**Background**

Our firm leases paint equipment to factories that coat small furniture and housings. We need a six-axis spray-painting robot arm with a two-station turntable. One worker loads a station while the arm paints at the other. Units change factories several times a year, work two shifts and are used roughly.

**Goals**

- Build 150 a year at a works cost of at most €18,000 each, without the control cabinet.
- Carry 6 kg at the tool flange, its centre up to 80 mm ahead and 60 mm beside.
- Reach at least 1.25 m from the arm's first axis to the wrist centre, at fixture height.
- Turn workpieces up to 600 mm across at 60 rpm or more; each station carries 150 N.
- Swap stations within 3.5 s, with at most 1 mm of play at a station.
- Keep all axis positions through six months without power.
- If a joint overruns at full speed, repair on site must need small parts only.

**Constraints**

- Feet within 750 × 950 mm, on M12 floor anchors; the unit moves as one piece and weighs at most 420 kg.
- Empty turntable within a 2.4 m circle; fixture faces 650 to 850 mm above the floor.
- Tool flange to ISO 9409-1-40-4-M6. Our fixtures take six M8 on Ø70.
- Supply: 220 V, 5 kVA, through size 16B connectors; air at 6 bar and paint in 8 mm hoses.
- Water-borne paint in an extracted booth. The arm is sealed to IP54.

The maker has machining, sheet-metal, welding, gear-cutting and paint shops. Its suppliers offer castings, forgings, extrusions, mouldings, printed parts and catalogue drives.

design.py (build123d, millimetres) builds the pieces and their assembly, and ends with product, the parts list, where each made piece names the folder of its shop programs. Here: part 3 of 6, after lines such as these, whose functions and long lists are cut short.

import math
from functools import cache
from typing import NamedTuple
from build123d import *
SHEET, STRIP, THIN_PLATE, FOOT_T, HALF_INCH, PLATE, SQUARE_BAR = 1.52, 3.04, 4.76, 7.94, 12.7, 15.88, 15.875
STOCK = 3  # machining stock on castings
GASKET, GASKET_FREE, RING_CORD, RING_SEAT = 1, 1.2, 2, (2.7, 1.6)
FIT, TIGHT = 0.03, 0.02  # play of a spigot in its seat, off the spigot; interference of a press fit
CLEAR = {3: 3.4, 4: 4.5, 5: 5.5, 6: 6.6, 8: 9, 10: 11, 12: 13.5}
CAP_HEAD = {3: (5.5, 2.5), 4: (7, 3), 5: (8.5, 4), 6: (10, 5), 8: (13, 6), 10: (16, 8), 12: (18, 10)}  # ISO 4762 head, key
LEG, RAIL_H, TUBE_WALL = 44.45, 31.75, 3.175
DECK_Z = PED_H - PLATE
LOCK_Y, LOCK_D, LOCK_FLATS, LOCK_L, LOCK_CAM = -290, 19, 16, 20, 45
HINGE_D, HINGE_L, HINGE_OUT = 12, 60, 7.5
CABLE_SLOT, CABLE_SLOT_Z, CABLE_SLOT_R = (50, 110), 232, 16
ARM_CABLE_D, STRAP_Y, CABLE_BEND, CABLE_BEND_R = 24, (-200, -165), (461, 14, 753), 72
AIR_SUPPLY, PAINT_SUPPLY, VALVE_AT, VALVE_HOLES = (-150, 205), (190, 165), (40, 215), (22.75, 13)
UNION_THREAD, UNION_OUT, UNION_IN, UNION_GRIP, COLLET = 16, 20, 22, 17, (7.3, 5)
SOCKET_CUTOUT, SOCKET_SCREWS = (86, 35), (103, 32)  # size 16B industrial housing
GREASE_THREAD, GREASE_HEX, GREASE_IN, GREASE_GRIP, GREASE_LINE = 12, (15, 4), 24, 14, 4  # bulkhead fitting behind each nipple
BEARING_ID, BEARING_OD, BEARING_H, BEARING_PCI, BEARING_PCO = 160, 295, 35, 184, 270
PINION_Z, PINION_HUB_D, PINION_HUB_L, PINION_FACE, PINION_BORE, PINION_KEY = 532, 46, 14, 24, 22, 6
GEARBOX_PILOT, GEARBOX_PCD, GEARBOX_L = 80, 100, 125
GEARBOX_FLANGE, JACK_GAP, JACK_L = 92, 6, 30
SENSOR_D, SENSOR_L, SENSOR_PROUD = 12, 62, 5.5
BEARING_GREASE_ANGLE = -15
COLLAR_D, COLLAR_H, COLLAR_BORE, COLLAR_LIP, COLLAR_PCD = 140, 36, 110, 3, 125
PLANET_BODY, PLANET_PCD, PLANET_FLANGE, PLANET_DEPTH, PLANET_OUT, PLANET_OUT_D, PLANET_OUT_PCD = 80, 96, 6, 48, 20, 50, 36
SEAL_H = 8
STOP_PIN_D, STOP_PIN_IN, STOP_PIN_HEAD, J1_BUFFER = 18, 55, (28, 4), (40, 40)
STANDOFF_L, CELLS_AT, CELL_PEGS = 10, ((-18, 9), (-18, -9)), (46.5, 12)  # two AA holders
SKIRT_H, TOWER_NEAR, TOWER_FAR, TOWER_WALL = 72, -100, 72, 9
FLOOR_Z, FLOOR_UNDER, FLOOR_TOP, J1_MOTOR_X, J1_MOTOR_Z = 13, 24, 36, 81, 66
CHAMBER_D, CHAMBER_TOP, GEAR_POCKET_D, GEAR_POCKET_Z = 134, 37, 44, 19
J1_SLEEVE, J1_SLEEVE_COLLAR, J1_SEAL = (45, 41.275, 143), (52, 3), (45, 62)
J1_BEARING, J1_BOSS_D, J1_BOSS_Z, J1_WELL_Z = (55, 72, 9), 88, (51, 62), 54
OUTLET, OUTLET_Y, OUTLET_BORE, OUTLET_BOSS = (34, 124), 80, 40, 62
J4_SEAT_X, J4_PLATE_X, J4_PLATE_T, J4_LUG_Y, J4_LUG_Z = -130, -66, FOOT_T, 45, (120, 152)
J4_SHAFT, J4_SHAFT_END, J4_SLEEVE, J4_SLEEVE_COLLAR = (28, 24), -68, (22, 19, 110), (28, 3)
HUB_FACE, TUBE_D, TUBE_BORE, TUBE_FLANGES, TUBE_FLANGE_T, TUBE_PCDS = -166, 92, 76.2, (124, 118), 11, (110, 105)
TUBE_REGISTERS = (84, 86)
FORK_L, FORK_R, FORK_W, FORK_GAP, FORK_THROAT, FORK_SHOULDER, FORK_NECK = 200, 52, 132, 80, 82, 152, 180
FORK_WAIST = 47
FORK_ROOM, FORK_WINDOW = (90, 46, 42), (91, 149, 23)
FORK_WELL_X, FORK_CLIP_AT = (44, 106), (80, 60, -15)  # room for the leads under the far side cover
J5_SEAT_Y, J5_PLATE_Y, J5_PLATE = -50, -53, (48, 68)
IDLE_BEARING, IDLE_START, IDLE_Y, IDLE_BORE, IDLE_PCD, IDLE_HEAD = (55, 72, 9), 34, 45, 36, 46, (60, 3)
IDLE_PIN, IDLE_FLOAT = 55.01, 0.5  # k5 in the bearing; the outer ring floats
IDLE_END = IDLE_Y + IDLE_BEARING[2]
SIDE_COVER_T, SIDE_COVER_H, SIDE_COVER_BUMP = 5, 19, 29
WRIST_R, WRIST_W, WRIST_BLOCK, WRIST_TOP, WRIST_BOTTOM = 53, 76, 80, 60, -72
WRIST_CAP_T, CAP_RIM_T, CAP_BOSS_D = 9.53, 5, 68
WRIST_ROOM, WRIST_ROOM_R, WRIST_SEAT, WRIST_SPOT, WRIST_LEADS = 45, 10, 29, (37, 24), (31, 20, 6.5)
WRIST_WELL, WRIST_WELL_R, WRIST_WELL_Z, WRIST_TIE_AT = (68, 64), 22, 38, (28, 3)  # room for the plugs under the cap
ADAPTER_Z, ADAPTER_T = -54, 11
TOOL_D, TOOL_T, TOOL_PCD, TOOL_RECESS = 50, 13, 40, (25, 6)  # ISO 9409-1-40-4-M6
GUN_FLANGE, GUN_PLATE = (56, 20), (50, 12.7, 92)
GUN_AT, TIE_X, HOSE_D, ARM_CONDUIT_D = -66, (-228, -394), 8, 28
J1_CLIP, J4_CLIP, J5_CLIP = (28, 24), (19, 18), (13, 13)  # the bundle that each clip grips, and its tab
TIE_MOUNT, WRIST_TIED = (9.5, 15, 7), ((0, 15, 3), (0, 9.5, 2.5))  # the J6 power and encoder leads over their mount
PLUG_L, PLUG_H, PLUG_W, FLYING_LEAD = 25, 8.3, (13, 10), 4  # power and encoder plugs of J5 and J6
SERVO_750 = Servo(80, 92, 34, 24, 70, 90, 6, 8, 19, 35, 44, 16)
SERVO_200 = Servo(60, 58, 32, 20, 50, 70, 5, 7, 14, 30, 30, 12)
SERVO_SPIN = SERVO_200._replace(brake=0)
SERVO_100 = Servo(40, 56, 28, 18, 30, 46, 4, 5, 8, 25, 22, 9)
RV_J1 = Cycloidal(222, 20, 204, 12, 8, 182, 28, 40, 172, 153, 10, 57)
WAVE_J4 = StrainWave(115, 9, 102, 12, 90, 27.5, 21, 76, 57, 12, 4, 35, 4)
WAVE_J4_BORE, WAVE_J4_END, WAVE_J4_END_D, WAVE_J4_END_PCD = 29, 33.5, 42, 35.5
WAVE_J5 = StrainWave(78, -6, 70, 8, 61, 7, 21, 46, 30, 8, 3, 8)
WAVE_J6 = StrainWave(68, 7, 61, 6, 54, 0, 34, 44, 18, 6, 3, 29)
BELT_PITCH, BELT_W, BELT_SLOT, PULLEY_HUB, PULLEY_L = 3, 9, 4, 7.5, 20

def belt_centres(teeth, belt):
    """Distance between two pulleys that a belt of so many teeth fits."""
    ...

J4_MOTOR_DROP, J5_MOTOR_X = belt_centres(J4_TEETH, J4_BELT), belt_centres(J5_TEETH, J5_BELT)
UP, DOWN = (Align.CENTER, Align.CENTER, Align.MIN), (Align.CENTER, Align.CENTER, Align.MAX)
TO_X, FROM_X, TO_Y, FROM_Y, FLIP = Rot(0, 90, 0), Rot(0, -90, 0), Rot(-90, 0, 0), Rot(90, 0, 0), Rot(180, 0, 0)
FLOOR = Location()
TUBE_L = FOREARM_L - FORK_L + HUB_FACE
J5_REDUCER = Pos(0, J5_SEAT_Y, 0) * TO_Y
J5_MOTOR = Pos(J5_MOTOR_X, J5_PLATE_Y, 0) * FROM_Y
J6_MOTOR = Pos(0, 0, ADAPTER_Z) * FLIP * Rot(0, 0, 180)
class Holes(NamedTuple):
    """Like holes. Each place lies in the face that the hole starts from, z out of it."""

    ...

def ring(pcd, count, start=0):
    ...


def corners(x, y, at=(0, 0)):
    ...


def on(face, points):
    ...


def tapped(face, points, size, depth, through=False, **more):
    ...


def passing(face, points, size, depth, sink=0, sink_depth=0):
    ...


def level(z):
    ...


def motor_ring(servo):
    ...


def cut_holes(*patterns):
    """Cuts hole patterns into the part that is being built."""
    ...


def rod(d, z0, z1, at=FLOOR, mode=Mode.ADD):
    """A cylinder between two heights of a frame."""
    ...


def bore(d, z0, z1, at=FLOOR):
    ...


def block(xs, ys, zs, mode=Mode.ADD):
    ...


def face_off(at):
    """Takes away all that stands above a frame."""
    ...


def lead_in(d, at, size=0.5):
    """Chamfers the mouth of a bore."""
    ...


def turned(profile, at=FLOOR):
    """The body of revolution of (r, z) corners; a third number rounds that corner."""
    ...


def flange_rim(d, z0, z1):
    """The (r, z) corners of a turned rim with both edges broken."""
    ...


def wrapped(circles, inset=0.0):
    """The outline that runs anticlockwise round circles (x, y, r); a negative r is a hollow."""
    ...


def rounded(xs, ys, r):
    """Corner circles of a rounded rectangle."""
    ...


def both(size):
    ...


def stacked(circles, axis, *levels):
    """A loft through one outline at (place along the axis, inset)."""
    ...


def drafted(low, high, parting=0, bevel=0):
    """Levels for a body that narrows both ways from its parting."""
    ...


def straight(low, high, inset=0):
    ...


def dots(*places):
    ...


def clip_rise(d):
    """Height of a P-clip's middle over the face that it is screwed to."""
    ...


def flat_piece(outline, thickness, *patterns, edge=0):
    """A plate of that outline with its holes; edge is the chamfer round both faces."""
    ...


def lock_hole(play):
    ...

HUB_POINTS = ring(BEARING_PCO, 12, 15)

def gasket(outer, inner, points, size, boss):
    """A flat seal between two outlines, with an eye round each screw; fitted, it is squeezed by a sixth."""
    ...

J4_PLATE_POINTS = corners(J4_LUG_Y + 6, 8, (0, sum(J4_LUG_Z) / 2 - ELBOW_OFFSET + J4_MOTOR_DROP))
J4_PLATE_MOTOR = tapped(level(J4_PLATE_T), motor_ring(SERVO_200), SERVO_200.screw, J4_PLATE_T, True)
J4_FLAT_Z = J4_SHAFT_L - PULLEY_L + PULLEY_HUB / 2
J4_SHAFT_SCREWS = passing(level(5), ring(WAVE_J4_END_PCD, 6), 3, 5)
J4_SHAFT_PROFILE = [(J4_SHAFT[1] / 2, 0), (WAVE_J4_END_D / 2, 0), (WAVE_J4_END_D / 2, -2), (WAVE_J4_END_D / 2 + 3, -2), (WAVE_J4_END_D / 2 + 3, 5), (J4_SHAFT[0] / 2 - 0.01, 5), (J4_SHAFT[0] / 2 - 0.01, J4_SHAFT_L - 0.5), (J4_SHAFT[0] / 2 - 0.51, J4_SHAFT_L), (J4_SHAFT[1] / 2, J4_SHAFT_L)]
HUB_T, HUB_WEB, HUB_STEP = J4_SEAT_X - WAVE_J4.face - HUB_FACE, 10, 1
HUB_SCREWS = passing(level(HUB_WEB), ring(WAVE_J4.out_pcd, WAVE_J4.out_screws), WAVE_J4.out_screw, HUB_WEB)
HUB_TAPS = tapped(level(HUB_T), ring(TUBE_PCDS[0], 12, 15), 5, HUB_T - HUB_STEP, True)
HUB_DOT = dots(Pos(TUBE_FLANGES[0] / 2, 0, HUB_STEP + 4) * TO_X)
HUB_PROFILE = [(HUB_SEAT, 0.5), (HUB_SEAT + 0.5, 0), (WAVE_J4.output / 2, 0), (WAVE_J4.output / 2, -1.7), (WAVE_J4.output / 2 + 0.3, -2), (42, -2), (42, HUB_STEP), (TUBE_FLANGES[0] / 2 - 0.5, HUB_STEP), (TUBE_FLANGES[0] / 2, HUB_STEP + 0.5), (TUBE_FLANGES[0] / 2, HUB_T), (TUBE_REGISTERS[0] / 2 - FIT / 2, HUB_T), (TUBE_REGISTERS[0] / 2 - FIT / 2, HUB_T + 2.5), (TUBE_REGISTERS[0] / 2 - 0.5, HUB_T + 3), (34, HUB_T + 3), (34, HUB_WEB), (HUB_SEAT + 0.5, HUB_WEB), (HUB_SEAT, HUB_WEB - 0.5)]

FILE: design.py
def j4_plate_outline():
    wing, half, middle = J4_LUG_Y + 11.5, SERVO_200.frame / 2 + 1, (J4_PLATE_POINTS[0][1] + J4_PLATE_POINTS[2][1]) / 2
    with BuildSketch() as outline:
        Rectangle(2 * half, 2 * half)
        with Locations(*((x, middle) for x in both(wing + half - 5))):
            Rectangle(wing - half + 5, 33)
        fillet(outline.vertices(), 4)
        Circle(SERVO_200.pilot / 2 + 0.2, mode=Mode.SUBTRACT)
        with Locations(*J4_PLATE_POINTS):  # slots to tension the belt
            SlotCenterToCenter(BELT_SLOT, CLEAR[5] + 0.1, rotation=90, mode=Mode.SUBTRACT)
    return outline.face()


def make_j4_motor_plate():
    return flat_piece(j4_plate_outline(), J4_PLATE_T, J4_PLATE_MOTOR)


def make_j4_drive_shaft():
    with BuildPart() as shaft:
        add(turned(J4_SHAFT_PROFILE))
        cut_holes(J4_SHAFT_SCREWS)
        block(both(J4_SHAFT[0]), (0.5 - J4_SHAFT[0] / 2, -J4_SHAFT[0]), [J4_FLAT_Z + z for z in both(7.938)], Mode.SUBTRACT)  # flat for the pulley's set screw
    return shaft.part


def make_j4_hub():
    with BuildPart() as hub:
        add(turned(HUB_PROFILE))
        cut_holes(HUB_SCREWS, HUB_TAPS, HUB_DOT)
    return hub.part


def make_sleeve(d, wall, length):
    with BuildPart() as sleeve:
        rod(d, 0, length)
        bore(d - 2 * wall, 0, length)
    return sleeve.part


def sleeve_bore(bore_d, length):
    """Corners of a cable sleeve's bore, from its top at z = 0 down; both mouths are eased for the leads."""
    r = bore_d / 2
    return [(r + 0.6, 0), (r, -1.5), (r, 1.5 - length), (r + 0.6, -length)]


def j1_sleeve_profile():
    (d, bore_d, length), (collar, thickness), seat = J1_SLEEVE, J1_SLEEVE_COLLAR, J1_BOSS_Z[0] - J1_BOSS_Z[1]
    r, tight = d / 2 - FIT / 2, d / 2 + TIGHT
    return [*sleeve_bore(bore_d, length), (r - 0.6, -length), (r, 2 - length), (r, seat - thickness), (collar / 2, seat - thickness), (collar / 2, seat), (tight, seat), (tight, -1), (tight - 0.4, 0)]


def j4_sleeve_profile():
    (d, bore_d, length), (collar, thickness) = J4_SLEEVE, J4_SLEEVE_COLLAR
    r, tight = d / 2 - 0.1, d / 2 + TIGHT
    return [*sleeve_bore(bore_d, length), (r, -length), (r, -thickness - HUB_WEB - 1), (tight, -thickness - HUB_WEB), (tight, -thickness), (collar / 2, -thickness), (collar / 2, 0)]


def make_j1_cable_sleeve():
    return turned(j1_sleeve_profile())  # pressed into the turret up to its collar; the pan's seal runs on its foot


def make_j4_cable_sleeve():
    return turned(j4_sleeve_profile())  # pressed into the hub up to its collar; the wrist motors' plugs pass its bore


# Forearm
TUBE_REAR = passing(level(TUBE_FLANGE_T), ring(TUBE_PCDS[0], 12, 15), 5, TUBE_FLANGE_T)
TUBE_FRONT = passing(level(TUBE_L - TUBE_FLANGE_T) * FLIP, ring(TUBE_PCDS[1], 8, 22.5), 5, TUBE_FLANGE_T)
TUBE_PROFILE = [(TUBE_BORE / 2, 4), (TUBE_REGISTERS[0] / 2, 4), (TUBE_REGISTERS[0] / 2, 0), *flange_rim(TUBE_FLANGES[0], 0, TUBE_FLANGE_T), (TUBE_D / 2, TUBE_FLANGE_T, 2), (TUBE_D / 2, TUBE_L - TUBE_FLANGE_T, 2), *flange_rim(TUBE_FLANGES[1], TUBE_L - TUBE_FLANGE_T, TUBE_L), (TUBE_REGISTERS[1] / 2 - FIT / 2, TUBE_L), (TUBE_REGISTERS[1] / 2 - FIT / 2, TUBE_L + 2.5), (TUBE_REGISTERS[1] / 2 - 0.5, TUBE_L + 3), (TUBE_BORE / 2, TUBE_L + 3)]
SIDE_POINTS = [*ring(2 * FORK_R - 12, 3)[1:], *corners(42, FORK_WAIST - 6, (98, 0))]
J5_PLATE_POINTS = corners(12, J5_PLATE[1] / 2 - 5.5)
FORK_FLANGE = tapped(Pos(FORK_L, 0, 0) * TO_X, ring(TUBE_PCDS[1], 8, 22.5), 5, 12)
FORK_REDUCER = tapped(J5_REDUCER * FLIP, ring(WAVE_J5.pcd, WAVE_J5.screws, 22.5), 3, 10, True)
FORK_PLATE = tapped(J5_MOTOR, J5_PLATE_POINTS, 4, -J5_PLATE_Y - FORK_ROOM[1], True)
FORK_SIDES = [Pos(0, -FORK_W / 2, 0) * FROM_Y, Pos(0, FORK_W / 2, 0) * TO_Y]
FORK_COVERS = [tapped(side, SIDE_POINTS, 4, 10) for side in FORK_SIDES]
FORK_DOT = dots(Pos(-FORK_R, FORK_GAP / 2 + 4, 0) * FROM_X)
J5_POCKET = rounded((J5_MOTOR_X - J5_PLATE[0] / 2 - 3, J5_MOTOR_X + J5_PLATE[0] / 2 + 3), both(J5_PLATE[1] + 2), 7)
FORK_WELL = rounded(FORK_WELL_X, both(2 * FORK_WINDOW[2] + 1), 7)
FORK_CLIP = Pos(*FORK_CLIP_AT) * TO_Y
FORK_CLIP_TAP = tapped(FORK_CLIP, [(0, -J5_CLIP[1])], 5, 12)


def make_forearm_tube():
    with BuildPart() as tube:
        add(turned(TUBE_PROFILE))
        cut_holes(TUBE_REAR, TUBE_FRONT)
    return tube.part


@cache
def fork_casting():
    half, neck = FORK_W / 2 + STOCK, TUBE_FLANGES[1] / 2
    plan = [(FORK_NECK - 8, 30, 12), (FORK_SHOULDER - 8, half - 20, 20), (-80, half - 10, 10), (-80, 10 - half, 10), (FORK_SHOULDER - 8, 20 - half, 20), (FORK_NECK - 8, -30, 12)]
    with BuildPart() as casting:
        add(stacked(plan, "z", *drafted(-FORK_R - 1, FORK_R + 1)))
        add(stacked([(0, 0, FORK_R), (FORK_L, 0, FORK_WAIST)], "y", *straight(-FORK_W, FORK_W)), mode=Mode.INTERSECT)
        add(turned([(0, FORK_SHOULDER - 25), (FORK_WAIST - 3, FORK_SHOULDER - 25), (neck, FORK_NECK, 20), (neck, FORK_L + STOCK - 0.5), (0, FORK_L + STOCK + 1)], TO_X * Rot(0, 0, 90)))
        add(stacked(rounded((-100, FORK_THROAT - STOCK), both(FORK_GAP - 2 * STOCK), 8), "z", (-FORK_R - 1, -1), (0, 0), (FORK_R + 1, -1)), mode=Mode.SUBTRACT)
    return casting.part


@cache
def fork_room():
    (x0, wide, high), (w0, w1, window) = FORK_ROOM, FORK_WINDOW
    with BuildPart() as room:
        add(stacked(rounded((-wide, wide), (-high, high), 14), "x", (x0, 4), (x0 + 4, 0), (FORK_SHOULDER, 0), (FORK_NECK - 6, 10)))
        add(turned([(0, FORK_SHOULDER), (TUBE_BORE / 2, FORK_SHOULDER), (TUBE_BORE / 2, FORK_L + 35), (0, FORK_L + 36)], TO_X * Rot(0, 0, 90)))
        add(stacked(rounded((w0, w1), (-window, window), 6), "y", *straight(-FORK_W / 2 - 10, FORK_W / 2 + 10)))
    return room.part


def fork_eye():
    """The cored hole through both cheeks."""
    reach = FORK_W / 2 + 30
    return turned([(0, -reach - 1), (IDLE_BEARING[0] / 2 + 1, -reach), (IDLE_BEARING[0] / 2 + 1, reach), (0, reach + 1)], TO_Y)


@cache
def make_fork():
    with BuildPart() as fork:
        add(fork_casting())
        add([fork_room(), fork_eye()], mode=Mode.SUBTRACT)
        for side in (*FORK_SIDES, Pos(FORK_L, 0, 0) * TO_X):
            face_off(side)
        add(stacked(rounded((-100, FORK_THROAT), both(FORK_GAP), 11), "z", *straight(-FORK_R - 1, FORK_R + 1)), mode=Mode.SUBTRACT)
        bore(TUBE_REGISTERS[1], FORK_L - 4, FORK_L, TO_X)
        bore(WAVE_J5.body, 0, 11, J5_REDUCER)
        bore(WAVE_J5.od + 1, -20, 0, J5_REDUCER)
        lead_in(WAVE_J5.body, J5_REDUCER * FLIP)
        add(stacked(J5_POCKET, "y", *straight(-FORK_W, J5_PLATE_Y)), mode=Mode.SUBTRACT)
        add(stacked(FORK_WELL, "y", *straight(FORK_CLIP_AT[1], FORK_W)), mode=Mode.SUBTRACT)
        bore(IDLE_BEARING[1] - 3, 0, FORK_W, TO_Y)
        bore(IDLE_BEARING[1], IDLE_Y - IDLE_FLOAT, FORK_W, TO_Y)
        lead_in(IDLE_BEARING[1], FORK_SIDES[1])
        cut_holes(FORK_FLANGE, FORK_REDUCER, FORK_PLATE, FORK_DOT, FORK_CLIP_TAP, *FORK_COVERS)
    return fork.part


SIDE_RIM = [(0, 0, FORK_R), (FORK_SHOULDER - 11, 10 - FORK_WAIST, 11), (FORK_SHOULDER - 11, FORK_WAIST - 10, 11)]
SIDE_BUMP = [(0, 0, SIDE_COVER_BUMP + 4), (J5_MOTOR_X + 6, 0, SIDE_COVER_BUMP)]
SIDE_SCREWS = passing(level(SIDE_COVER_T - 1), SIDE_POINTS, 4, SIDE_COVER_T - 1, 8, 2)

@cache
def side_cover_casting():
    with BuildPart() as casting:
        add(stacked(SIDE_RIM, "z", (-2, 0.3), (SIDE_COVER_T - 1, 0.6), (SIDE_COVER_T, 1.6)))
        add(stacked(SIDE_BUMP, "z", (SIDE_COVER_T - 1, -3), (SIDE_COVER_T + 3, 0.5), (SIDE_COVER_H - 4, 2), (SIDE_COVER_H - 1, 4), (SIDE_COVER_H, 8)))
        add(stacked(SIDE_BUMP, "z", (-3, 5), (SIDE_COVER_H - 7, 6), (SIDE_COVER_H - 4.5, 8.5)), mode=Mode.SUBTRACT)
    return casting.part


def make_side_cover():
    with BuildPart() as cover:
        add(side_cover_casting())
        face_off(FLIP)
        cut_holes(SIDE_SCREWS)
    return cover.part


def make_side_gasket():
    return gasket(wrapped(SIDE_RIM, 0.5), wrapped(SIDE_BUMP, 4), SIDE_POINTS, 4, 5)


J5_PLATE_MOTOR = tapped(level(THIN_PLATE), motor_ring(SERVO_100), SERVO_100.screw, THIN_PLATE, True)


def j5_plate_outline():
    with BuildSketch() as outline:
        RectangleRounded(*J5_PLATE, 6)
        Circle(SERVO_100.pilot / 2 + 0.2, mode=Mode.SUBTRACT)
        with Locations(*J5_PLATE_POINTS):  # slots to tension the belt
            SlotCenterToCenter(BELT_SLOT, CLEAR[4], mode=Mode.SUBTRACT)
    return outline.face()


def make_j5_motor_plate():
    return flat_piece(j5_plate_outline(), THIN_PLATE, J5_PLATE_MOTOR)


# Wrist
IDLE_TOP, IDLE_PILOT = IDLE_END + IDLE_HEAD[1], (IDLE_BEARING[0] - FIT) / 2
IDLE_PROFILE = [(IDLE_BORE / 2, IDLE_START), (IDLE_PILOT - 0.5, IDLE_START), (IDLE_PILOT, IDLE_START + 0.5), (IDLE_PILOT, IDLE_Y - 2), (IDLE_PIN / 2, IDLE_Y - 1), (IDLE_PIN / 2, IDLE_END), (IDLE_HEAD[0] / 2, IDLE_END), (IDLE_HEAD[0] / 2, IDLE_TOP), (IDLE_BORE / 2 + 1, IDLE_TOP), (IDLE_BORE / 2, IDLE_TOP - 1)]
IDLE_SCREWS = passing(level(IDLE_TOP), ring(IDLE_PCD, 4, 45), 4, IDLE_TOP - IDLE_START)
IDLE_PULLER = tapped(level(IDLE_TOP), ring(IDLE_PCD, 2, 90), 4, 8)
WRIST_IDLE = tapped(TO_Y * level(IDLE_START), ring(IDLE_PCD, 4, 45), 4, 8)
WRIST_DOTS = dots(Pos(-WRIST_R, WRIST_W / 2 - 4, 0) * FROM_X, Pos(-WRIST_BLOCK / 2, 0, WRIST_BOTTOM + 4) * FROM_X)
TOOL_DOT = dots(Pos(-TOOL_D / 2, 0, 3 - TOOL_T) * FROM_X)
CAP_RIM = rounded(both(WRIST_BLOCK - 2), both(WRIST_W), 8)
CAP_POINTS = corners(WRIST_BLOCK / 2 - 8, WRIST_W / 2 - 8)
J6_POINTS = ring(WAVE_J6.pcd, WAVE_J6.screws, 30)
WRIST_J5 = passing(Pos(0, -WRIST_SPOT[1], 0) * TO_Y, ring(WAVE_J5.out_pcd, WAVE_J5.out_screws), 3, WRIST_SEAT - WRIST_SPOT[1])
WRIST_J6 = tapped(J6_MOTOR, J6_POINTS, 3, 9)
WRIST_CAP_TAPS = tapped(level(WRIST_TOP), CAP_POINTS, 4, 11)
CAP_SCREWS = Holes(on(level(CAP_RIM_T), CAP_POINTS), CLEAR[4], CAP_RIM_T, "countersunk", True, 9.2)
ADAPTER_SCREWS = passing(level(ADAPTER_T), J6_POINTS, 3, ADAPTER_T)
ADAPTER_MOTOR = tapped(level(ADAPTER_T), motor_ring(SERVO_100), SERVO_100.screw, ADAPTER_T, True)
ADAPTER_PROFILE = [(SERVO_100.pilot / 2, 0.5), (SERVO_100.pilot / 2 + 0.5, 0), (WAVE_J6.od / 2 - 0.5, 0), (WAVE_J6.od / 2 - FIT / 2, 0.5), (WAVE_J6.od / 2 - FIT / 2, ADAPTER_T), (SERVO_100.pilot / 2, ADAPTER_T)]
TOOL_SINK = 3.2  # the screws' heads lie under the floor of the recess
TOOL_SCREWS = passing(level(-TOOL_RECESS[1] - TOOL_SINK), ring(WAVE_J6.out_pcd, WAVE_J6.out_screws), 3, TOOL_T - TOOL_RECESS[1] - TOOL_SINK, 6, TOOL_SINK)
TOOL_TAPS = tapped(FLOOR, ring(TOOL_PCD, 4, 45), 6, TOOL_T + 1.5, True)
TOOL_PIN = Holes(on(FLOOR, [(TOOL_PCD / 2, 0)]), 6 - TIGHT, 7, "reamed")
TOOL_PROFILE = [(4, -TOOL_T), (WAVE_J6.output / 2, -TOOL_T), (WAVE_J6.output / 2, -TOOL_T - 1.5), (TOOL_D / 2, -TOOL_T - 1.5), (TOOL_D / 2, -0.5), (TOOL_D / 2 - 0.5, 0), (TOOL_RECESS[0] / 2 + 0.5, 0), (TOOL_RECESS[0] / 2, -0.5), (TOOL_RECESS[0] / 2, -TOOL_RECESS[1]), (4, -TOOL_RECESS[1])]
GUN_POINTS = [(x, 0) for x in both(14)]
GUN_FLANGE_PROFILE = [(0, -2.5), (TOOL_RECESS[0] / 2 - 0.5, -2.5), (TOOL_RECESS[0] / 2 - FIT / 2, -2), (TOOL_RECESS[0] / 2 - FIT / 2, 0), (GUN_FLANGE[0] / 2, 0), (GUN_FLANGE[0] / 2, GUN_FLANGE[1] - 1), (GUN_FLANGE[0] / 2 - 1, GUN_FLANGE[1]), (0, GUN_FLANGE[1])]
GUN_FLANGE_BOLTS = passing(level(GUN_FLANGE[1] - 8), ring(TOOL_PCD, 4, 45), 6, GUN_FLANGE[1] - 8, 11, 8)
GUN_FLANGE_SCREWS = passing(level(3) * FLIP, GUN_POINTS, 5, GUN_FLANGE[1] - 3, 9, 5.5)
GUN_FLANGE_PIN = Holes(on(FLIP, [(TOOL_PCD / 2, 0)]), 6.1, 8, "reamed")
GUN_PLATE_RIM = rounded(both(GUN_PLATE[0]), (-GUN_PLATE[2], 0), 2)
GUN_PLATE_TAPS = tapped(Pos(0, 0, GUN_PLATE[1] / 2) * TO_Y, GUN_POINTS, 5, 12)
GUN_PLATE_BOLTS = passing(level(GUN_PLATE[1]), [(x, GUN_AT) for x in both(26)], 5, GUN_PLATE[1])


def wrist_outline():
    with BuildSketch() as outline:
        Circle(WRIST_R)
        add(wrapped(rounded(both(WRIST_BLOCK), (WRIST_BOTTOM, WRIST_TOP), 1)))
        fillet([v for v in outline.vertices() if abs(math.hypot(v.X, v.Y) - WRIST_R) < 0.01 and abs(abs(v.X) - WRIST_BLOCK / 2) < 0.01], 14)
    return outline.face()


WRIST_ROOM_PLAN = rounded(both(WRIST_ROOM), both(WRIST_ROOM), WRIST_ROOM_R)
WRIST_LEAD_PLAN = rounded(both(WRIST_LEADS[1]), (0, WRIST_LEADS[0]), WRIST_LEADS[2])
WRIST_OUTLET_PLAN = rounded((-WRIST_LEADS[0], 0), both(WRIST_LEADS[1]), WRIST_LEADS[2])
WRIST_WELL_PLAN = rounded(*map(both, WRIST_WELL), WRIST_WELL_R)
WRIST_TIE_TAP = tapped(Pos(*WRIST_TIE_AT, WRIST_WELL_Z), [(0, 0)], 4, 8)


@cache
def make_wrist_body():
    with BuildPart() as body:
        extrude(Plane.XZ * wrist_outline(), amount=WRIST_W / 2, both=True)
        for plan, floor in ((WRIST_ROOM_PLAN, WRIST_BOTTOM), (WRIST_OUTLET_PLAN, WRIST_BOTTOM), (WRIST_LEAD_PLAN, 0), (WRIST_WELL_PLAN, WRIST_WELL_Z)):  # for the J6 motor, its flying leads, the harness and the plugs
            add(stacked(plan, "z", *straight(floor, WRIST_TOP)), mode=Mode.SUBTRACT)
        bore(WAVE_J6.od, WRIST_BOTTOM, ADAPTER_Z)
        lead_in(WAVE_J6.od, level(WRIST_BOTTOM) * FLIP)
        bore(WAVE_J5.body + 2, WRIST_SEAT + 2, WRIST_W, FROM_Y)
        bore(WAVE_J5.output, WRIST_SEAT, WRIST_W, FROM_Y)
        bore(WRIST_SPOT[0], -WRIST_SPOT[1], WRIST_W, TO_Y)
        bore(IDLE_BEARING[0], IDLE_START, WRIST_W, TO_Y)
        lead_in(IDLE_BEARING[0], Pos(0, WRIST_W / 2, 0) * TO_Y)
        cut_holes(WRIST_J5, WRIST_J6, WRIST_IDLE, WRIST_CAP_TAPS, WRIST_TIE_TAP, WRIST_DOTS)
    return body.part


def make_wrist_cap():
    with BuildPart() as cap:
        add(flat_piece(wrapped(CAP_RIM), CAP_RIM_T, CAP_SCREWS))
        rod(CAP_BOSS_D, 0, WRIST_CAP_T)
    return cap.part


def make_wrist_gasket():
    return gasket(wrapped(CAP_RIM, 0.5), wrapped(WRIST_WELL_PLAN), CAP_POINTS, 4, 5)


def make_j5_hollow_pin():
    with BuildPart() as pin:  # piloted and screwed on the wrist
        add(turned(IDLE_PROFILE))
        cut_holes(IDLE_SCREWS, IDLE_PULLER)
    return pin.part


def make_j6_adapter():
    with BuildPart() as adapter:
        add(turned(ADAPTER_PROFILE))
        cut_holes(ADAPTER_SCREWS, ADAPTER_MOTOR)
    return adapter.part


def make_tool_flange():
    with BuildPart() as flange:
        add(turned(TOOL_PROFILE))
        cut_holes(TOOL_SCREWS, TOOL_TAPS, TOOL_PIN, TOOL_DOT)
    return flange.part


def make_gun_flange():
    with BuildPart() as flange:
        add(turned(GUN_FLANGE_PROFILE))
        cut_holes(GUN_FLANGE_BOLTS, GUN_FLANGE_SCREWS, GUN_FLANGE_PIN)
    return flange.part


def make_gun_plate():
    return flat_piece(wrapped(GUN_PLATE_RIM), GUN_PLATE[1], GUN_PLATE_TAPS, GUN_PLATE_BOLTS)


# Bought units, each about its own axis z
def key_of(shaft):
    """Width and height above the shaft of its parallel key."""
    return (3, 1.2) if shaft < 10 else (5, 2) if shaft < 18 else (6, 2.5)


def keyed_bore(shaft, z0, z1):
    width, height = key_of(shaft)
    bore(shaft, z0, z1)
    block((0, shaft / 2 + height + 0.3), both(width), (z0, z1), Mode.SUBTRACT)


def keyed_shaft(shaft, z0, z1, key_from):
    width, height = key_of(shaft)
    rod(shaft, z0, z1)
    block((0, shaft / 2 + height), both(width), (key_from, z1 - 1))


def servo_section(s):
    notch = s.pcd / math.sqrt(8) - CAP_HEAD[s.screw][0] / 2 - 1
    with BuildSketch() as section:
        RectangleRounded(s.frame, 2 * notch, 2)
        RectangleRounded(2 * notch, s.frame, 2)
    return section.face()


def servo_plugs(s):
    """Middles of the power plug and the encoder plug; on the 40 frame these are the moulded outlets of its flying leads."""
    return [((s.frame + s.plug) / 2, 0, z) for z in (-0.45 * s.stator, s.encoder / 2 - s.length)]


def plug_block(s, k, inner):
    x, _, z = servo_plugs(s)[k]
    block((inner, x + s.plug / 2), both(s.plug), (z - s.plug / 2, z + s.plug / 2))


@cache
def make_servo_stator(s):
    with BuildPart() as stator:
        with BuildSketch():
            RectangleRounded(s.frame, s.frame, 3)
            Circle(s.pcd / 2 + s.screw + 1.5, mode=Mode.INTERSECT)
        extrude(amount=-s.flange)
        extrude(servo_section(s), amount=s.stator, dir=(0, 0, -1))
        rod(s.pilot - FIT, 0, 5 if s.frame > 70 else 2.5)
        plug_block(s, 0, s.frame / 2 - 1)
        bore(s.rotor + 1, -s.stator + 9, -s.flange - 7)
        bore(s.shaft + 0.2, -s.stator, 5)
        cut_holes(passing(FLOOR, motor_ring(s), s.screw, s.flange))
    return stator.part


@cache
def make_servo_brake(s):
    with BuildPart() as brake:
        extrude(servo_section(s).moved(level(-s.stator)), amount=s.brake, dir=(0, 0, -1))
        bore(0.62 * s.frame, -s.stator - 9, -s.stator - 4)
        bore(s.shaft + 1, -s.length, 0)
    return brake.part


@cache
def make_servo_encoder(s):
    top = -s.stator - s.brake
    with BuildPart() as encoder:
        add(turned([(0, -s.length), (0.37 * s.frame, -s.length, 3), (0.37 * s.frame, top), (0, top)]))
        plug_block(s, 1, 0.3 * s.frame)
        bore(0.5 * s.frame, -s.length + 4, top)
    return encoder.part


@cache
def make_servo_rotor(s):
    with BuildPart() as rotor:
        keyed_shaft(s.shaft, -s.length + 8, s.out, 6)
        rod(s.rotor, -s.stator + 9.2, -s.flange - 7.2)  # magnets
        if s.brake:
            rod(0.62 * s.frame - 1, -s.stator - 8.7, -s.stator - 4.3)  # brake disc
        rod(0.5 * s.frame - 3, -s.length + 8, -s.length + 9)  # code disc
        if s.shaft > 15:
            bore(6, s.out - 16, s.out)
    return rotor.part


def carrier_ridge(rv, play):
    """Outline of a carrier with the races of its two angular contact bearings."""
    r = rv.output / 2 + play
    return [(r, -rv.back), (r, 2 - play), (r + 3, 2 - play), (r + 3, rv.flange - 2 + play), (r, rv.flange - 2 + play), (r, rv.face)]


def make_cycloidal_case(rv):
    with BuildPart() as case:
        add(turned([(0, -rv.back), (rv.body / 2 - 1, -rv.back), (rv.body / 2 - FIT / 2, 1 - rv.back), (rv.body / 2 - FIT / 2, 0), (rv.od / 2, 0), (rv.od / 2, rv.flange), (rv.body / 2 - 1, rv.flange), (rv.body / 2 - 1, rv.face - 6), (0, rv.face - 6)]))
        add(turned([(0, -rv.back), *carrier_ridge(rv, 0.1), (0, rv.face)]), mode=Mode.SUBTRACT)
        cut_holes(passing(level(rv.flange), ring(rv.pcd, rv.screws, 15 * (rv is RV_J1)), rv.screw, rv.flange))
    return case.part


def carrier_holes(rv):
    if rv is RV_J1:
        return passing(level(rv.face), ring(rv.out_pcd, 6, 30), rv.out_screw, rv.face + rv.back)
    return tapped(level(rv.face), ring(rv.out_pcd, 6), rv.out_screw, 2 * rv.out_screw)


def make_cycloidal_carrier(rv):
    with BuildPart() as carrier:
        add(turned([(rv.bore / 2, -rv.back), *carrier_ridge(rv, -FIT / 2), (rv.bore / 2, rv.face)]))
        if rv is RV_J1:
            bore(RV_J1.bore + 8.2, -10.1, 0.1)
        cut_holes(carrier_holes(rv))
    return carrier.part


J1_GEAR_Z = (22, 34)  # in the turret
J1_INPUT_D, INPUT_SLEEVE, INPUT_END = 36, 32, 87


def make_j1_centre_gear():
    low, high, shoulder = (z - FLOOR_Z + RV_J1.face for z in (*J1_GEAR_Z, CHAMBER_TOP))
    with BuildPart() as gear:
        rod(RV_J1.bore - 0.2, -RV_J1.back, high)
        rod(RV_J1.bore + 8, -10, 0)
        rod(2 * J1_MOTOR_X - J1_INPUT_D - 0.4, low, high)
        rod(J1_BEARING[0] + 5, high, shoulder)
        rod(J1_BEARING[0] + TIGHT, shoulder, shoulder + J1_BEARING[2])
        bore(J1_SLEEVE[0] + 3, -RV_J1.back, shoulder + J1_BEARING[2])
    return gear.part


def make_input_gear(servo, end, seat, d):
    """A reducer's input gear, keyed on the motor's shaft and held by one screw."""
    with BuildPart() as gear:
        rod(INPUT_SLEEVE, 5.5, servo.out + 6)
        rod(18, servo.out, end)
        rod(d, end - 12, end)
        keyed_bore(servo.shaft, 4, servo.out)
        cut_holes(passing(level(seat), [(0, 0)], 6, seat, 11, 10))
    return gear.part


def wave_cam(w):
    """Diameter and top of the wave generator inside the flexspline."""
    return 0.68 * w.output if w.back else w.shaft, w.face - 9 if w.back else 16


def make_wave_housing(w):
    with BuildPart() as housing:
        rod(w.body - FIT, -w.back, w.face - 2.5)
        rod(w.od - FIT, 0, w.flange)
        bore(w.output + 0.2, 2, w.face)
        bore(w.output + 3.2, w.face - 10.1, w.face - 5.9)  # race of the crossed rollers
        bore(w.shaft + 0.2, -w.back, 2)
        cut_holes(passing(level(max(w.flange, 0)), ring(w.pcd, w.screws, 180 / w.screws * (w is not WAVE_J4)), w.screw, abs(w.flange)))
    return housing.part


def wave_holes(w):
    return Holes(on(level(w.face), ring(w.out_pcd, w.out_screws)), w.out_screw, 7)


def make_wave_output(w):
    with BuildPart() as output:
        rod(w.output - FIT, 2.2, w.face)
        rod(w.output + 3, w.face - 10, w.face - 6)
        bore(wave_cam(w)[0] + 0.2, 0, wave_cam(w)[1] + 0.2)
        if w is WAVE_J4:
            bore(w.shaft + 0.2, 0, w.face)
        cut_holes(wave_holes(w))
    return output.part


J4_END_TAPS = Holes(on(level(-WAVE_J4_END) * FLIP, ring(WAVE_J4_END_PCD, 6)), 3, 5.5)
J5_PULLEY_Y = -58.5


def make_j4_wave_generator():
    with BuildPart() as shaft:
        rod(WAVE_J4.shaft, -WAVE_J4_END, WAVE_J4.face - 1)
        rod(WAVE_J4_END_D - FIT, -WAVE_J4_END, -WAVE_J4.back - 0.2)
        rod(wave_cam(WAVE_J4)[0], 2.2, wave_cam(WAVE_J4)[1])
        bore(WAVE_J4_BORE, -WAVE_J4_END, WAVE_J4.face)
        cut_holes(J4_END_TAPS)
    return shaft.part


def make_j5_wave_generator():
    end = J5_PULLEY_Y - PULLEY_L - J5_SEAT_Y
    with BuildPart() as shaft:
        rod(WAVE_J5.shaft, end, 3)
        block((0, WAVE_J5.shaft / 2 + key_of(WAVE_J5.shaft)[1]), both(key_of(WAVE_J5.shaft)[0]), (end + 1, end + PULLEY_L - 1))
        rod(wave_cam(WAVE_J5)[0], 2.2, wave_cam(WAVE_J5)[1])
    return shaft.part


def set_hole(hub, shaft, z, keyed=True):
    return Holes([Pos(hub / 2, 0, z) * TO_X], 4, (hub - shaft) / 2 - (key_of(shaft)[1] + 0.3) * keyed)


J6_HUB, J6_SET_Z = 21, 9


def make_j6_wave_generator():
    with BuildPart() as generator:
        rod(J6_HUB, 5, ADAPTER_T + 6)
        rod(WAVE_J6.shaft, ADAPTER_T + 4, ADAPTER_T + wave_cam(WAVE_J6)[1])
        keyed_bore(SERVO_100.shaft, 0, 2 * SERVO_100.out)
        cut_holes(set_hole(J6_HUB, SERVO_100.shaft, J6_SET_Z, False))
    return generator.part


def pulley_hub(teeth):
    return round(teeth * BELT_PITCH / math.pi) - 2


@cache
def make_pulley(teeth, shaft, keyed=True, flanged=True):
    d = teeth * BELT_PITCH / math.pi - 0.76
    with BuildPart() as pulley:
        with BuildSketch(Plane.XY.offset(PULLEY_HUB)):
            Circle(d / 2)
            with PolarLocations(d / 2 - 0.3, teeth):
                Circle(0.95, mode=Mode.SUBTRACT)
        extrude(amount=PULLEY_L - PULLEY_HUB)
        rod(pulley_hub(teeth), 0, PULLEY_HUB)
        for z in (PULLEY_HUB, PULLEY_L - 1.2) * flanged:
            rod(d + 4, z, z + 1.2)
        keyed_bore(shaft, 0, PULLEY_L) if keyed else bore(shaft, 0, PULLEY_L)
        cut_holes(set_hole(pulley_hub(teeth), shaft - 2, PULLEY_HUB / 2, False))
    return pulley.part


def make_belt(teeth, length):
    """Round a pulley at the origin and one on +x, in the pulleys' frame."""
    wheels = [(x, 0, n * BELT_PITCH / (2 * math.pi)) for x, n in zip((0, belt_centres(teeth, length)), teeth)]
    inside = wrapped(wheels, 0.38)
    runs = inside.edges().filter_by(GeomType.LINE)
    with BuildPart() as belt:
        with BuildSketch(Plane.XY.offset((PULLEY_HUB + PULLEY_L - BELT_W) / 2)):
            add(wrapped(wheels, -0.8))
            add(inside, mode=Mode.SUBTRACT)
            with Locations(*(run.position_at(s, PositionMode.LENGTH) for run in runs for s in range(8, int(run.length) - 7, BELT_PITCH))):
                Circle(0.78)
        extrude(amount=BELT_W)
    return belt.part


def bearing_race(d, od, width, play):
    r, ball = (d + od) / 4 + play, min((od - d) / 7, width / 3.5)
    return [(r, 0), (r, width / 2 - ball), (r + ball, width / 2), (r, width / 2 + ball), (r, width)]


def make_inner_ring(d, od, width, *patterns):
    with BuildPart() as inner:
        add(turned([(d / 2, 0), *bearing_race(d, od, width, -0.05), (d / 2, width)]))
        cut_holes(*patterns)
    return inner.part


def make_outer_ring(d, od, width, *patterns):
    with BuildPart() as outer:
        add(turned([(od / 2, 0), *bearing_race(d, od, width, 0.05), (od / 2, width)]))
        cut_holes(*patterns)
    return outer.part


BEAM_BEARING = (BEARING_ID, BEARING_OD, BEARING_H)
BEARING_INNER = passing(level(BEARING_H), ring(BEARING_PCI, 12), 10, BEARING_H)
BEARING_OUTER = tapped(level(BEARING_H), HUB_POINTS, 10, BEARING_H, True)
BEARING_GREASE = Holes([Rot(0, 0, BEARING_GREASE_ANGLE) * Pos(BEARING_ID / 2 + 0.5, 0, BEARING_H / 2) * FROM_X], 6, 8, sink=13, sink_depth=1)
BEARING_GREASE_WAY = Holes(BEARING_GREASE.places, 3, (BEARING_OD - BEARING_ID) / 2)
GEARBOX_HOLES = Holes(on(level(-12) * FLIP, ring(GEARBOX_PCD, 4, 45)), 7, 12)  # their play lets the jack screw set the backlash
GEARBOX_TAPS = Holes(on(level(-GEARBOX_L) * FLIP, motor_ring(SERVO_750)), SERVO_750.screw, 14)
PLANET_TAPS = Holes(on(level(-PLANET_DEPTH) * FLIP, motor_ring(SERVO_SPIN)), SERVO_SPIN.screw, 11)
PLANET_OUT_TAPS = Holes(on(level(PLANET_OUT), ring(PLANET_OUT_PCD, 6, 30)), 5, 11)
SUN_HUB, SUN_SET_Z = 15, 14  # the hub is so much larger than the motor's shaft


def make_sun_shaft(s, reach):
    """A planetary gearbox's input: its keyed hub on the motor's shaft, and the sun gear."""
    with BuildPart() as sun:
        rod(SUN_HUB + s.shaft, 5.5, s.out + 2)
        rod(0.8 * s.shaft, s.out + 2, reach)
        keyed_bore(s.shaft, 5, s.out)
        cut_holes(set_hole(SUN_HUB + s.shaft, s.shaft, SUN_SET_Z, False))
    return sun.part


def input_room(s, motor):
    bore(s.pilot, 0, 5.2, motor)
    bore(SUN_HUB + s.shaft + 1, 0, s.out + 3, motor)
    bore(6, 0, s.frame, motor * level(SUN_SET_Z) * TO_X)  # way for the key


def make_beam_gearbox_case():
    with BuildPart() as case:
        for size, zs in ((GEARBOX_FLANGE, (-12, 0)), (82, (-GEARBOX_L, 30 - GEARBOX_L))):
            add(stacked(rounded(both(size), both(size), 7), "z", *straight(*zs)))
        rod(88, 30 - GEARBOX_L, -12)
        rod(GEARBOX_PILOT, 0, 4)
        input_room(SERVO_750, level(-GEARBOX_L) * Rot(0, 0, -90))
        bore(64.4, 37 - GEARBOX_L, -24.8)
        bore(30.2, -25, 4)
        cut_holes(GEARBOX_HOLES, GEARBOX_TAPS)
    return case.part


def make_beam_gearbox_output():
    shoulder = PINION_Z - DECK_Z
    with BuildPart() as output:
        rod(64, 37.3 - GEARBOX_L, -25)  # planet carrier
        rod(30, -25, shoulder)
        keyed_shaft(PINION_BORE, shoulder, shoulder + PINION_HUB_L + PINION_FACE - 1, shoulder + 1)
        bore(0.8 * SERVO_750.shaft + 0.4, -GEARBOX_L, 62 - GEARBOX_L)
    return output.part


def make_spinner_gearbox_case():
    with BuildPart() as case:
        rod(PLANET_BODY, -PLANET_DEPTH, 0)
        rod(COLLAR_BORE - FIT, 0, PLANET_FLANGE)
        rod(70, 0, PLANET_OUT - 4)
        input_room(SERVO_SPIN, level(-PLANET_DEPTH) * Rot(0, 0, 180))
        bore(60.4, 32.1 - PLANET_DEPTH, 8.2)
        bore(PLANET_OUT_D + 0.2, 0, PLANET_OUT)
        cut_holes(PLANET_TAPS, passing(level(PLANET_FLANGE), ring(PLANET_PCD, 6, 30), 5, PLANET_FLANGE))
    return case.part


def make_spinner_gearbox_output():
    with BuildPart() as output:
        rod(60, 32.3 - PLANET_DEPTH, 8)  # planet carrier, on a pair of taper roller bearings
        rod(PLANET_OUT_D - FIT, 0, PLANET_OUT)
        bore(0.8 * SERVO_SPIN.shaft + 0.4, -PLANET_DEPTH, 0)
        cut_holes(PLANET_OUT_TAPS)
    return output.part


def make_shaft_seal(shaft, seat):
    r, od = shaft / 2, seat / 2 + 0.15
    return turned([(od, 0), (od, SEAL_H), (r + 1.5, SEAL_H), (r - 0.2, 2), (r + 1.2, 1), (r + 3.5, SEAL_H - 1.5), (od - 1.5, SEAL_H - 1.5), (od - 1.5, 0)])


def make_screw_plug():
    with BuildPart() as plug:
        add(turned([(0, -8), (4.4, -8), (5, -7.4), (5, -0.6), (4.4, 0), (0, 0)]))
        with BuildSketch():
            RegularPolygon(2.5, 6, major_radius=False)
        extrude(amount=-4, mode=Mode.SUBTRACT)
    return plug.part


def make_o_ring(d):
    with BuildPart() as seal:
        Torus((d + RING_CORD) / 2, RING_CORD / 2)
    return seal.part


def make_grease_nipple():
    with BuildPart() as nipple:
        add(make_nut(5, 7, 3))
        add(turned([(0, -5.5), (3, -5.5), (3, 4), (4.5, 5), (4.5, 11.5, 2), (0, 11.5)]))  # with its cap on
    return nipple.part


def make_grease_bulkhead():
    """Tapped for the nipple outside; inside, a collet grips the line that is pushed in, and a ring seals it."""
    with BuildPart() as fitting:
        add(make_nut(6, *GREASE_HEX))
        rod(GREASE_THREAD, -TOWER_WALL - 3, 0)
        rod(GREASE_THREAD - 2, -GREASE_IN, 0)
        bore(6, GREASE_HEX[1] - 8, 0)
        bore(3, -GREASE_IN, 0)
        bore(GREASE_LINE + 0.2, -GREASE_IN, GREASE_GRIP - GREASE_IN)
        add(turned([(GREASE_LINE / 2 + 0.5, 1), (GREASE_LINE / 2 + 0.5, COLLET[1]), (GREASE_LINE / 2 - 0.2, COLLET[1])], level(-GREASE_IN)))
    return fitting.part


def make_buffer(d, height, stud):
    with BuildPart() as buffer:
        add(turned([(0, 0), (d / 2, 0), (d / 2, height, 2), (0, height)]))
        rod(stud, -14, 0)
    return buffer.part


def make_stop_sleeve():
    return make_sleeve(J1_BUFFER[0], (J1_BUFFER[0] - STOP_PIN_D) / 2, J1_BUFFER[1])


def make_home_sensor():
    with BuildPart() as sensor:
        rod(SENSOR_D, 12 - SENSOR_L, 0)
        rod(9, -SENSOR_L, 0)
    return sensor.part


SOCKET_H, HOOD_L, PEG_Z = 29, 76, 8
SOCKET_HOLES = passing(level(5), corners(SOCKET_SCREWS[0] / 2, SOCKET_SCREWS[1] / 2), 4, 5)
MODULE_PITCH = 17
POWER_MODULE = [(4, [(-3, y) for y in (-9, 0, 9)]), (1.6, [(4, y) for y in (-9, -3, 3, 9)])]  # contact diameter, places
SOCKET_MODULES = [POWER_MODULE, POWER_MODULE, [(1.6, [(4.5 * (k % 3 - 1), 4.4 * (k // 3) - 11) for k in range(17)])], [(1, [(3.5 * (k % 3 - 1), 2.75 * (k // 3) - 11) for k in range(27)])]]
INSERT, SHROUD, CONTACT_L = rounded(both(70), both(32), 3), 1.5, 10
GUIDES, GUIDE_PIN, GUIDE_BUSH = corners(38.75, 13.5), 4, 6  # in the places of the frame's four screws
ARM_CODE, PEDESTAL_CODE = (0, 3), (0, 2)  # corners with a guide pin on the male half; on a wrong or turned plug, pin meets pin before any contact does


def mating_face(male, code, z):
    """An insert with its coding; the two halves' housings meet at z, and the male one's shroud takes the female one."""
    if male:
        add(stacked(INSERT, "z", *straight(z - 16, z + 4)))
        add(stacked(INSERT, "z", *straight(z + 3 - CONTACT_L, z + 4, SHROUD)), mode=Mode.SUBTRACT)
    else:
        add(stacked(INSERT, "z", *straight(z - 16, z + CONTACT_L - 3.5, SHROUD + 0.2)))
    for k, module in enumerate(SOCKET_MODULES):
        for d, points in module:
            with Locations(*on(Pos((k - 1.5) * MODULE_PITCH, 0, z), points if male else [(x, -y) for x, y in points])):
                with Locations(level(3 - CONTACT_L if male else -3.5)):
                    Cylinder(d / 2 + 0.1 * (not male), CONTACT_L, align=UP, mode=Mode.ADD if male else Mode.SUBTRACT)
    for k, (x, y) in enumerate(GUIDES):
        at = Pos(x, y if male else -y, z)
        if (k in code) == male:
            rod(GUIDE_BUSH, -16, -6.5, at)
            rod(GUIDE_PIN, -16, 6, at)
        else:
            rod(GUIDE_BUSH, -16, 6, at)
            bore(GUIDE_PIN + 0.2, -7, 6, at)


def make_socket(code):
    with BuildPart() as socket:
        add(stacked(rounded(both(113), both(43), 5), "z", *straight(0, 5)))
        add(stacked(rounded(both(93), both(43), 6), "z", *straight(5, SOCKET_H)))
        add(stacked(rounded(both(87), both(37), 4), "z", *straight(SOCKET_H - 16, SOCKET_H)), mode=Mode.SUBTRACT)
        add(stacked(rounded(both(78), both(28), 3), "z", *straight(-16, 0)))  # back of the insert
        mating_face(True, code, SOCKET_H)
        for side in (-1, 1):  # locking levers, which swing over the hood's pegs; drawn shut and fast
            for y in (-1, 1):
                block((side * 28, side * 38), (y * 21, y * 25), (14, 22))
                block((side * 28, side * 38), (y * 24.6, y * 26), (14, SOCKET_H + PEG_Z + 6))
                block((side * 28, side * 38), (y * 24, y * 26), (SOCKET_H + PEG_Z + 3.05, SOCKET_H + PEG_Z + 6))
                block((side * 38, side * 62), (y * 24.6, y * 26), (14, 22))
            block((side * 58, side * 62), both(52), (14, 31))
        cut_holes(SOCKET_HOLES)
    return socket.part


def make_hood(male):
    """A plug of the arm cable; it mates toward +z."""
    with BuildPart() as hood:
        add(stacked(rounded(both(93), both(43), 6), "z", (-HOOD_L, 3), (6 - HOOD_L, 0), (0, 0)))
        add(stacked(rounded(both(87), both(37), 4), "z", *straight(-16, 0)), mode=Mode.SUBTRACT)
        mating_face(male, ARM_CODE, 0)
        with BuildSketch(Plane.XY.offset(-HOOD_L)):  # cable gland
            RegularPolygon(18, 6, major_radius=False)
        extrude(amount=-8)
        add(turned([(0, HOOD_L), (17, HOOD_L), (17, HOOD_L + 28, 5), (0, HOOD_L + 28)], FLIP))
        bore(ARM_CABLE_D + 0.5, HOOD_L + 16, HOOD_L + 28, FLIP)
        with Locations(*(Pos(x, 0, -PEG_Z) * TO_Y for x in both(66))):  # pegs for the levers
            Cylinder(3, 49)
    return hood.part


def make_inline_plug(width):
    with BuildPart() as plug:
        Box(PLUG_L, width, PLUG_H)
        block(both(PLUG_L / 2), both(4), (0, PLUG_H / 2 + 1.4))  # latch
    return plug.part


def make_hose_fitting(thread, length, across, height, hose=HOSE_D):
    with BuildPart() as fitting:
        with BuildSketch():
            RegularPolygon(across / 2, 6, major_radius=False)
        extrude(amount=6)
        rod(across - 2, 6, height)
        rod(thread, -length, 0)
        bore(hose + 0.2, 3, height)
        bore(hose - 2, -length, 3)
    return fitting.part


def make_union():
    """A bulkhead union: at each end a collet grips the hose that is pushed in, and a ring seals it."""
    with BuildPart() as union:
        add(make_hose_fitting(UNION_THREAD, UNION_IN - 6, 19, UNION_OUT))
        rod(UNION_THREAD - 2, -UNION_IN, 6 - UNION_IN)
        bore(HOSE_D + 0.2, -UNION_IN, UNION_GRIP - UNION_IN)
        for mouth, way in ((UNION_OUT, -1), (-UNION_IN, 1)):  # teeth of the collets
            add(turned([(HOSE_D / 2 + 0.5, mouth + way), (HOSE_D / 2 + 0.5, mouth + way * COLLET[1]), (COLLET[0] / 2, mouth + way * COLLET[1])]))
    return union.part


def make_blanking_plug():
    r, groove, z = HOSE_D / 2, COLLET[0] / 2 - 0.05, UNION_GRIP - COLLET[1] - 0.1
    return turned([(0, 0), (r - 0.6, 0), (r, 2), (r, z), (groove, z), (r, z + 2.5), (r, UNION_GRIP + 2), (6, UNION_GRIP + 2), (6, UNION_GRIP + 9, 1.5), (0, UNION_GRIP + 9)])


VALVE_W, G_QUARTER = 22, (13.157, 1.337)
VALVE_PORTS = Holes([Pos(-9.75, -17.5, VALVE_W / 2) * FROM_Y, Pos(0, 17.5, VALVE_W / 2) * TO_Y], G_QUARTER[0], 10, fine=G_QUARTER[1])  # supply and outlet
VALVE_LEAD = Pos(78, 31.5, VALVE_W / 2) * TO_X


def make_solenoid_valve():
    with BuildPart() as valve:
        block((-32, 41), both(35), (0, VALVE_W))
        block((41, 70), (-12.5, 42.5), (0.5, VALVE_W - 0.5))  # coil and plug
        rod(16, -10, 0, VALVE_LEAD)
        bore(6.2, -7, 0, VALVE_LEAD)
        rod(15, 68, 75, Pos(0, 2, VALVE_W / 2) * TO_X)
        bore(9.7, -10, 0, Pos(9.75, -17.5, VALVE_W / 2) * FROM_Y)  # exhaust
        cut_holes(VALVE_PORTS, Holes(on(level(VALVE_W), [(x, VALVE_HOLES[1]) for x in both(2 * VALVE_HOLES[0])]), 4.3, VALVE_W))
    return valve.part


def make_ring_terminal():
    with BuildPart() as terminal:
        add(stacked([(0, 0, 4.75), (7, 0, 1.7)], "z", *straight(0, 0.8)))
        rod(4.9, 7.3, 17.8, level(2.5) * TO_X)
        bore(5.3, 0, 1)
    return terminal.part


def make_edge_trim():
    slot = rounded(*map(both, CABLE_SLOT), CABLE_SLOT_R)
    with BuildPart() as trim:
        add(stacked(slot, "z", *straight(-1, SHEET + 1, -5)))
        add(stacked(slot, "z", *straight(0, SHEET, -6)), mode=Mode.SUBTRACT)
        add(stacked(slot, "z", *straight(-1, SHEET + 1)))
        add(stacked(slot, "z", *straight(-1, SHEET + 1, 1.5)), mode=Mode.SUBTRACT)
    return trim.part


FITTING_L = 34
FITTING_HOLES = passing(level(4), ring(OUTLET_BOSS - 11, 2), 4, 4)


def make_conduit_fitting():
    with BuildPart() as fitting:
        rod(OUTLET_BOSS, 0, 4)
        add(turned([(0, 0), (20, 0), (20, FITTING_L, 2), (0, FITTING_L)]))
        rod(OUTLET_BORE - 0.4, -5, 0)
        bore(ARM_CONDUIT_D + 2, -5, FITTING_L)
        cut_holes(FITTING_HOLES)
    return fitting.part


def make_clip(d, tab, lined=False):
    """A P-clip; the rubber of a lined one presses on what it holds."""
    middle = level(clip_rise(d)) * TO_X
    with BuildPart() as clip:
        rod(2 * clip_rise(d), -6, 6, middle)
        block(both(12), (-tab - 6, 0), (0, 2))
        bore(d if lined else d + 0.6, -6, 6, middle)
        bore(CLEAR[5], 0, 2, Pos(0, -tab))
    return clip.part


HOSE_SEATS = [((TUBE_D + HOSE_D) / 2 + 0.3, z) for z in both(HOSE_D + 0.4)]


def make_tie(wraps, width, head):
    """A cable tie round circles (y, z, r), with its head at that height."""
    with BuildPart() as tie:
        add(stacked(wraps, "x", *straight(*both(width), -1.2 - 0.3 * (width > 5))))
        block(both(1.5 * width), both(1.3 * width), (head + 0.5, head + width))
        add(stacked(wraps, "x", *straight(*both(2 * width))), mode=Mode.SUBTRACT)
    return tie.part


def make_cable_tie():
    return make_tie([(0, 0, TUBE_D / 2), *((y, z, HOSE_D / 2 + 0.4) for y, z in HOSE_SEATS)], 4.8, TUBE_D / 2)


def make_hose_tie(d, seats):
    """Ties hoses to a cable or conduit of that diameter."""
    return make_tie([(0, 0, d / 2 - 0.2), *((y, z, HOSE_D / 2 - 0.2) for y, z in seats[::-1])], 3.6, d / 2)


def make_tie_mount():
    length, width, height = TIE_MOUNT
    with BuildPart() as mount:
        Box(length, width, height, align=UP)
        block(both(length), both(3), (height - 2.6, height - 1.2), Mode.SUBTRACT)
        cut_holes(passing(level(2), [(0, 0)], 4, 2, 8, height))
    return mount.part


def make_lead_tie():
    (power, _), (length, _, height) = WRIST_TIED, TIE_MOUNT
    return make_tie([power, *((y, height - 0.7, 0.5) for y in both(length + 0.2))], 2.5, power[1] + power[2])

def make_cable_strap():
    rail = rounded(both(LEG), (-RAIL_H - ARM_CABLE_D / 2, -ARM_CABLE_D / 2), TUBE_WALL)
    return make_tie([(0, 0, ARM_CABLE_D / 2 + 0.2), *rail[1:], rail[0]], 7.6, ARM_CABLE_D / 2)


def hinge_half(side):
    """Half a barrel with the rib by which it is welded on: below and to the leg (1), or above and to the door (-1)."""
    with BuildPart() as half:
        add(turned([(0, 0), (HINGE_D / 2, 0), (HINGE_D / 2, -side * HINGE_L / 2, 4), (0, -side * HINGE_L / 2)]))
        add(stacked([(0, 0, 4), (1 - HINGE_OUT, 6 * side, 1)], "z", *straight(0, side * (6 - HINGE_L / 2))))
        block((-HINGE_OUT, 1.5 - HINGE_OUT), (5 * side, 7 * side), (0, side * (6 - HINGE_L / 2)))
    return half.part


def make_hinge_pin_half():
    with BuildPart() as half:
        add(hinge_half(1))
        rod(7, 0, 22)
    return half.part


def make_hinge_socket_half():
    with BuildPart() as half:
        add(hinge_half(-1))
        bore(7.2, 0, 23)
    return half.part


def make_lock_barrel():
    with BuildPart() as barrel:
        extrude(lock_hole(0), amount=LOCK_L, dir=(0, 0, -1))
        add(turned([(0, 0), (11.5, 0), (11.5, 1.5), (10.5, 2.5), (0, 2.5)]))
        bore(13.1, -LOCK_L, 3)
        bore(15.1, 1, 3)
    return barrel.part


def make_lock_plug():
    with BuildPart() as plug:
        rod(13, -LOCK_L - 0.2, 1.1)
        rod(15, 1.1, 2.5)
        block(both(2.3), both(7.8), (-8, 3), Mode.SUBTRACT)
        bore(4, -LOCK_L - 1, 8 - LOCK_L)
    return plug.part


def make_lock_tongue():
    return flat_piece(wrapped([(0, 0, 8), (8 - LOCK_CAM, 0, 8)]), 2, passing(level(2), [(0, 0)], 4, 2))


def make_washer(d, od, thickness):
    return make_sleeve(od, (od - d) / 2, thickness)


def make_nut(size, across, height):
    with BuildPart() as nut:
        with BuildSketch():
            RegularPolygon(across / 2, 6, major_radius=False)
            Circle(size / 2, mode=Mode.SUBTRACT)
        extrude(amount=height)
    return nut.part


def make_standoff():
    with BuildPart() as standoff:
        add(make_nut(3, 5.5, STANDOFF_L))
        rod(3, -4, 2)
    return standoff.part


def make_dowel(d, length):
    return turned([(0, 0), (d / 2 - 0.5, 0), (d / 2, 1), (d / 2, length - 1), (d / 2 - 0.5, length), (0, length)])


GUN_DEPTH, GUN_NIPPLES = 30, ((-26, -114), (24, -100))
GUN_TAPS = Holes(on(FLOOR, [(x, GUN_AT) for x in both(26)]), 5, 10)


def make_spray_gun():
    middle = level(-GUN_DEPTH / 2)
    axis = middle * Pos(0, GUN_AT - 6)
    with BuildPart() as gun:
        add(stacked(rounded((-44, 42), (GUN_AT - 24, GUN_AT + 14), 4), "z", *straight(-GUN_DEPTH, 0)))
        add(turned([(0, 42), (14, 42), (14, 70), (10, 76), (10, 82), (2, 82), (1, 86), (0, 86)], axis * FROM_X))  # air cap and nozzle
        for side in (-1, 1):
            rod(6, 76, 92, axis * Pos(0, 7.5 * side, 0) * FROM_X)
        add(turned([(0, 40), (13, 40), (13, 58), (5, 58), (5, 70), (8, 70), (8, 88), (0, 88)], axis * TO_X))  # needle piston and paint knob
        add(turned([(0, 0), (4, 0), (4, 20), (6, 20), (6, 30, 2), (0, 30)], axis * Pos(-42, 0) * TO_Y))  # fan valve
        rod(14, 0, 38, axis * Pos(28, 0) * TO_Y)
        add(turned([(0, 28), (5, 28), (5, 42), (13, 42), (13, 54, 2), (0, 54)], axis * Pos(0, 31) * TO_X))  # atomising air valve
        for x, y in GUN_NIPPLES:  # elbows for paint and air
            rod(14, y - 7, GUN_AT - 10, middle * Pos(x, 0) * TO_Y)
            rod(13, 0, 22, middle * Pos(x, y) * TO_X)
        cut_holes(GUN_TAPS)
    return gun.part
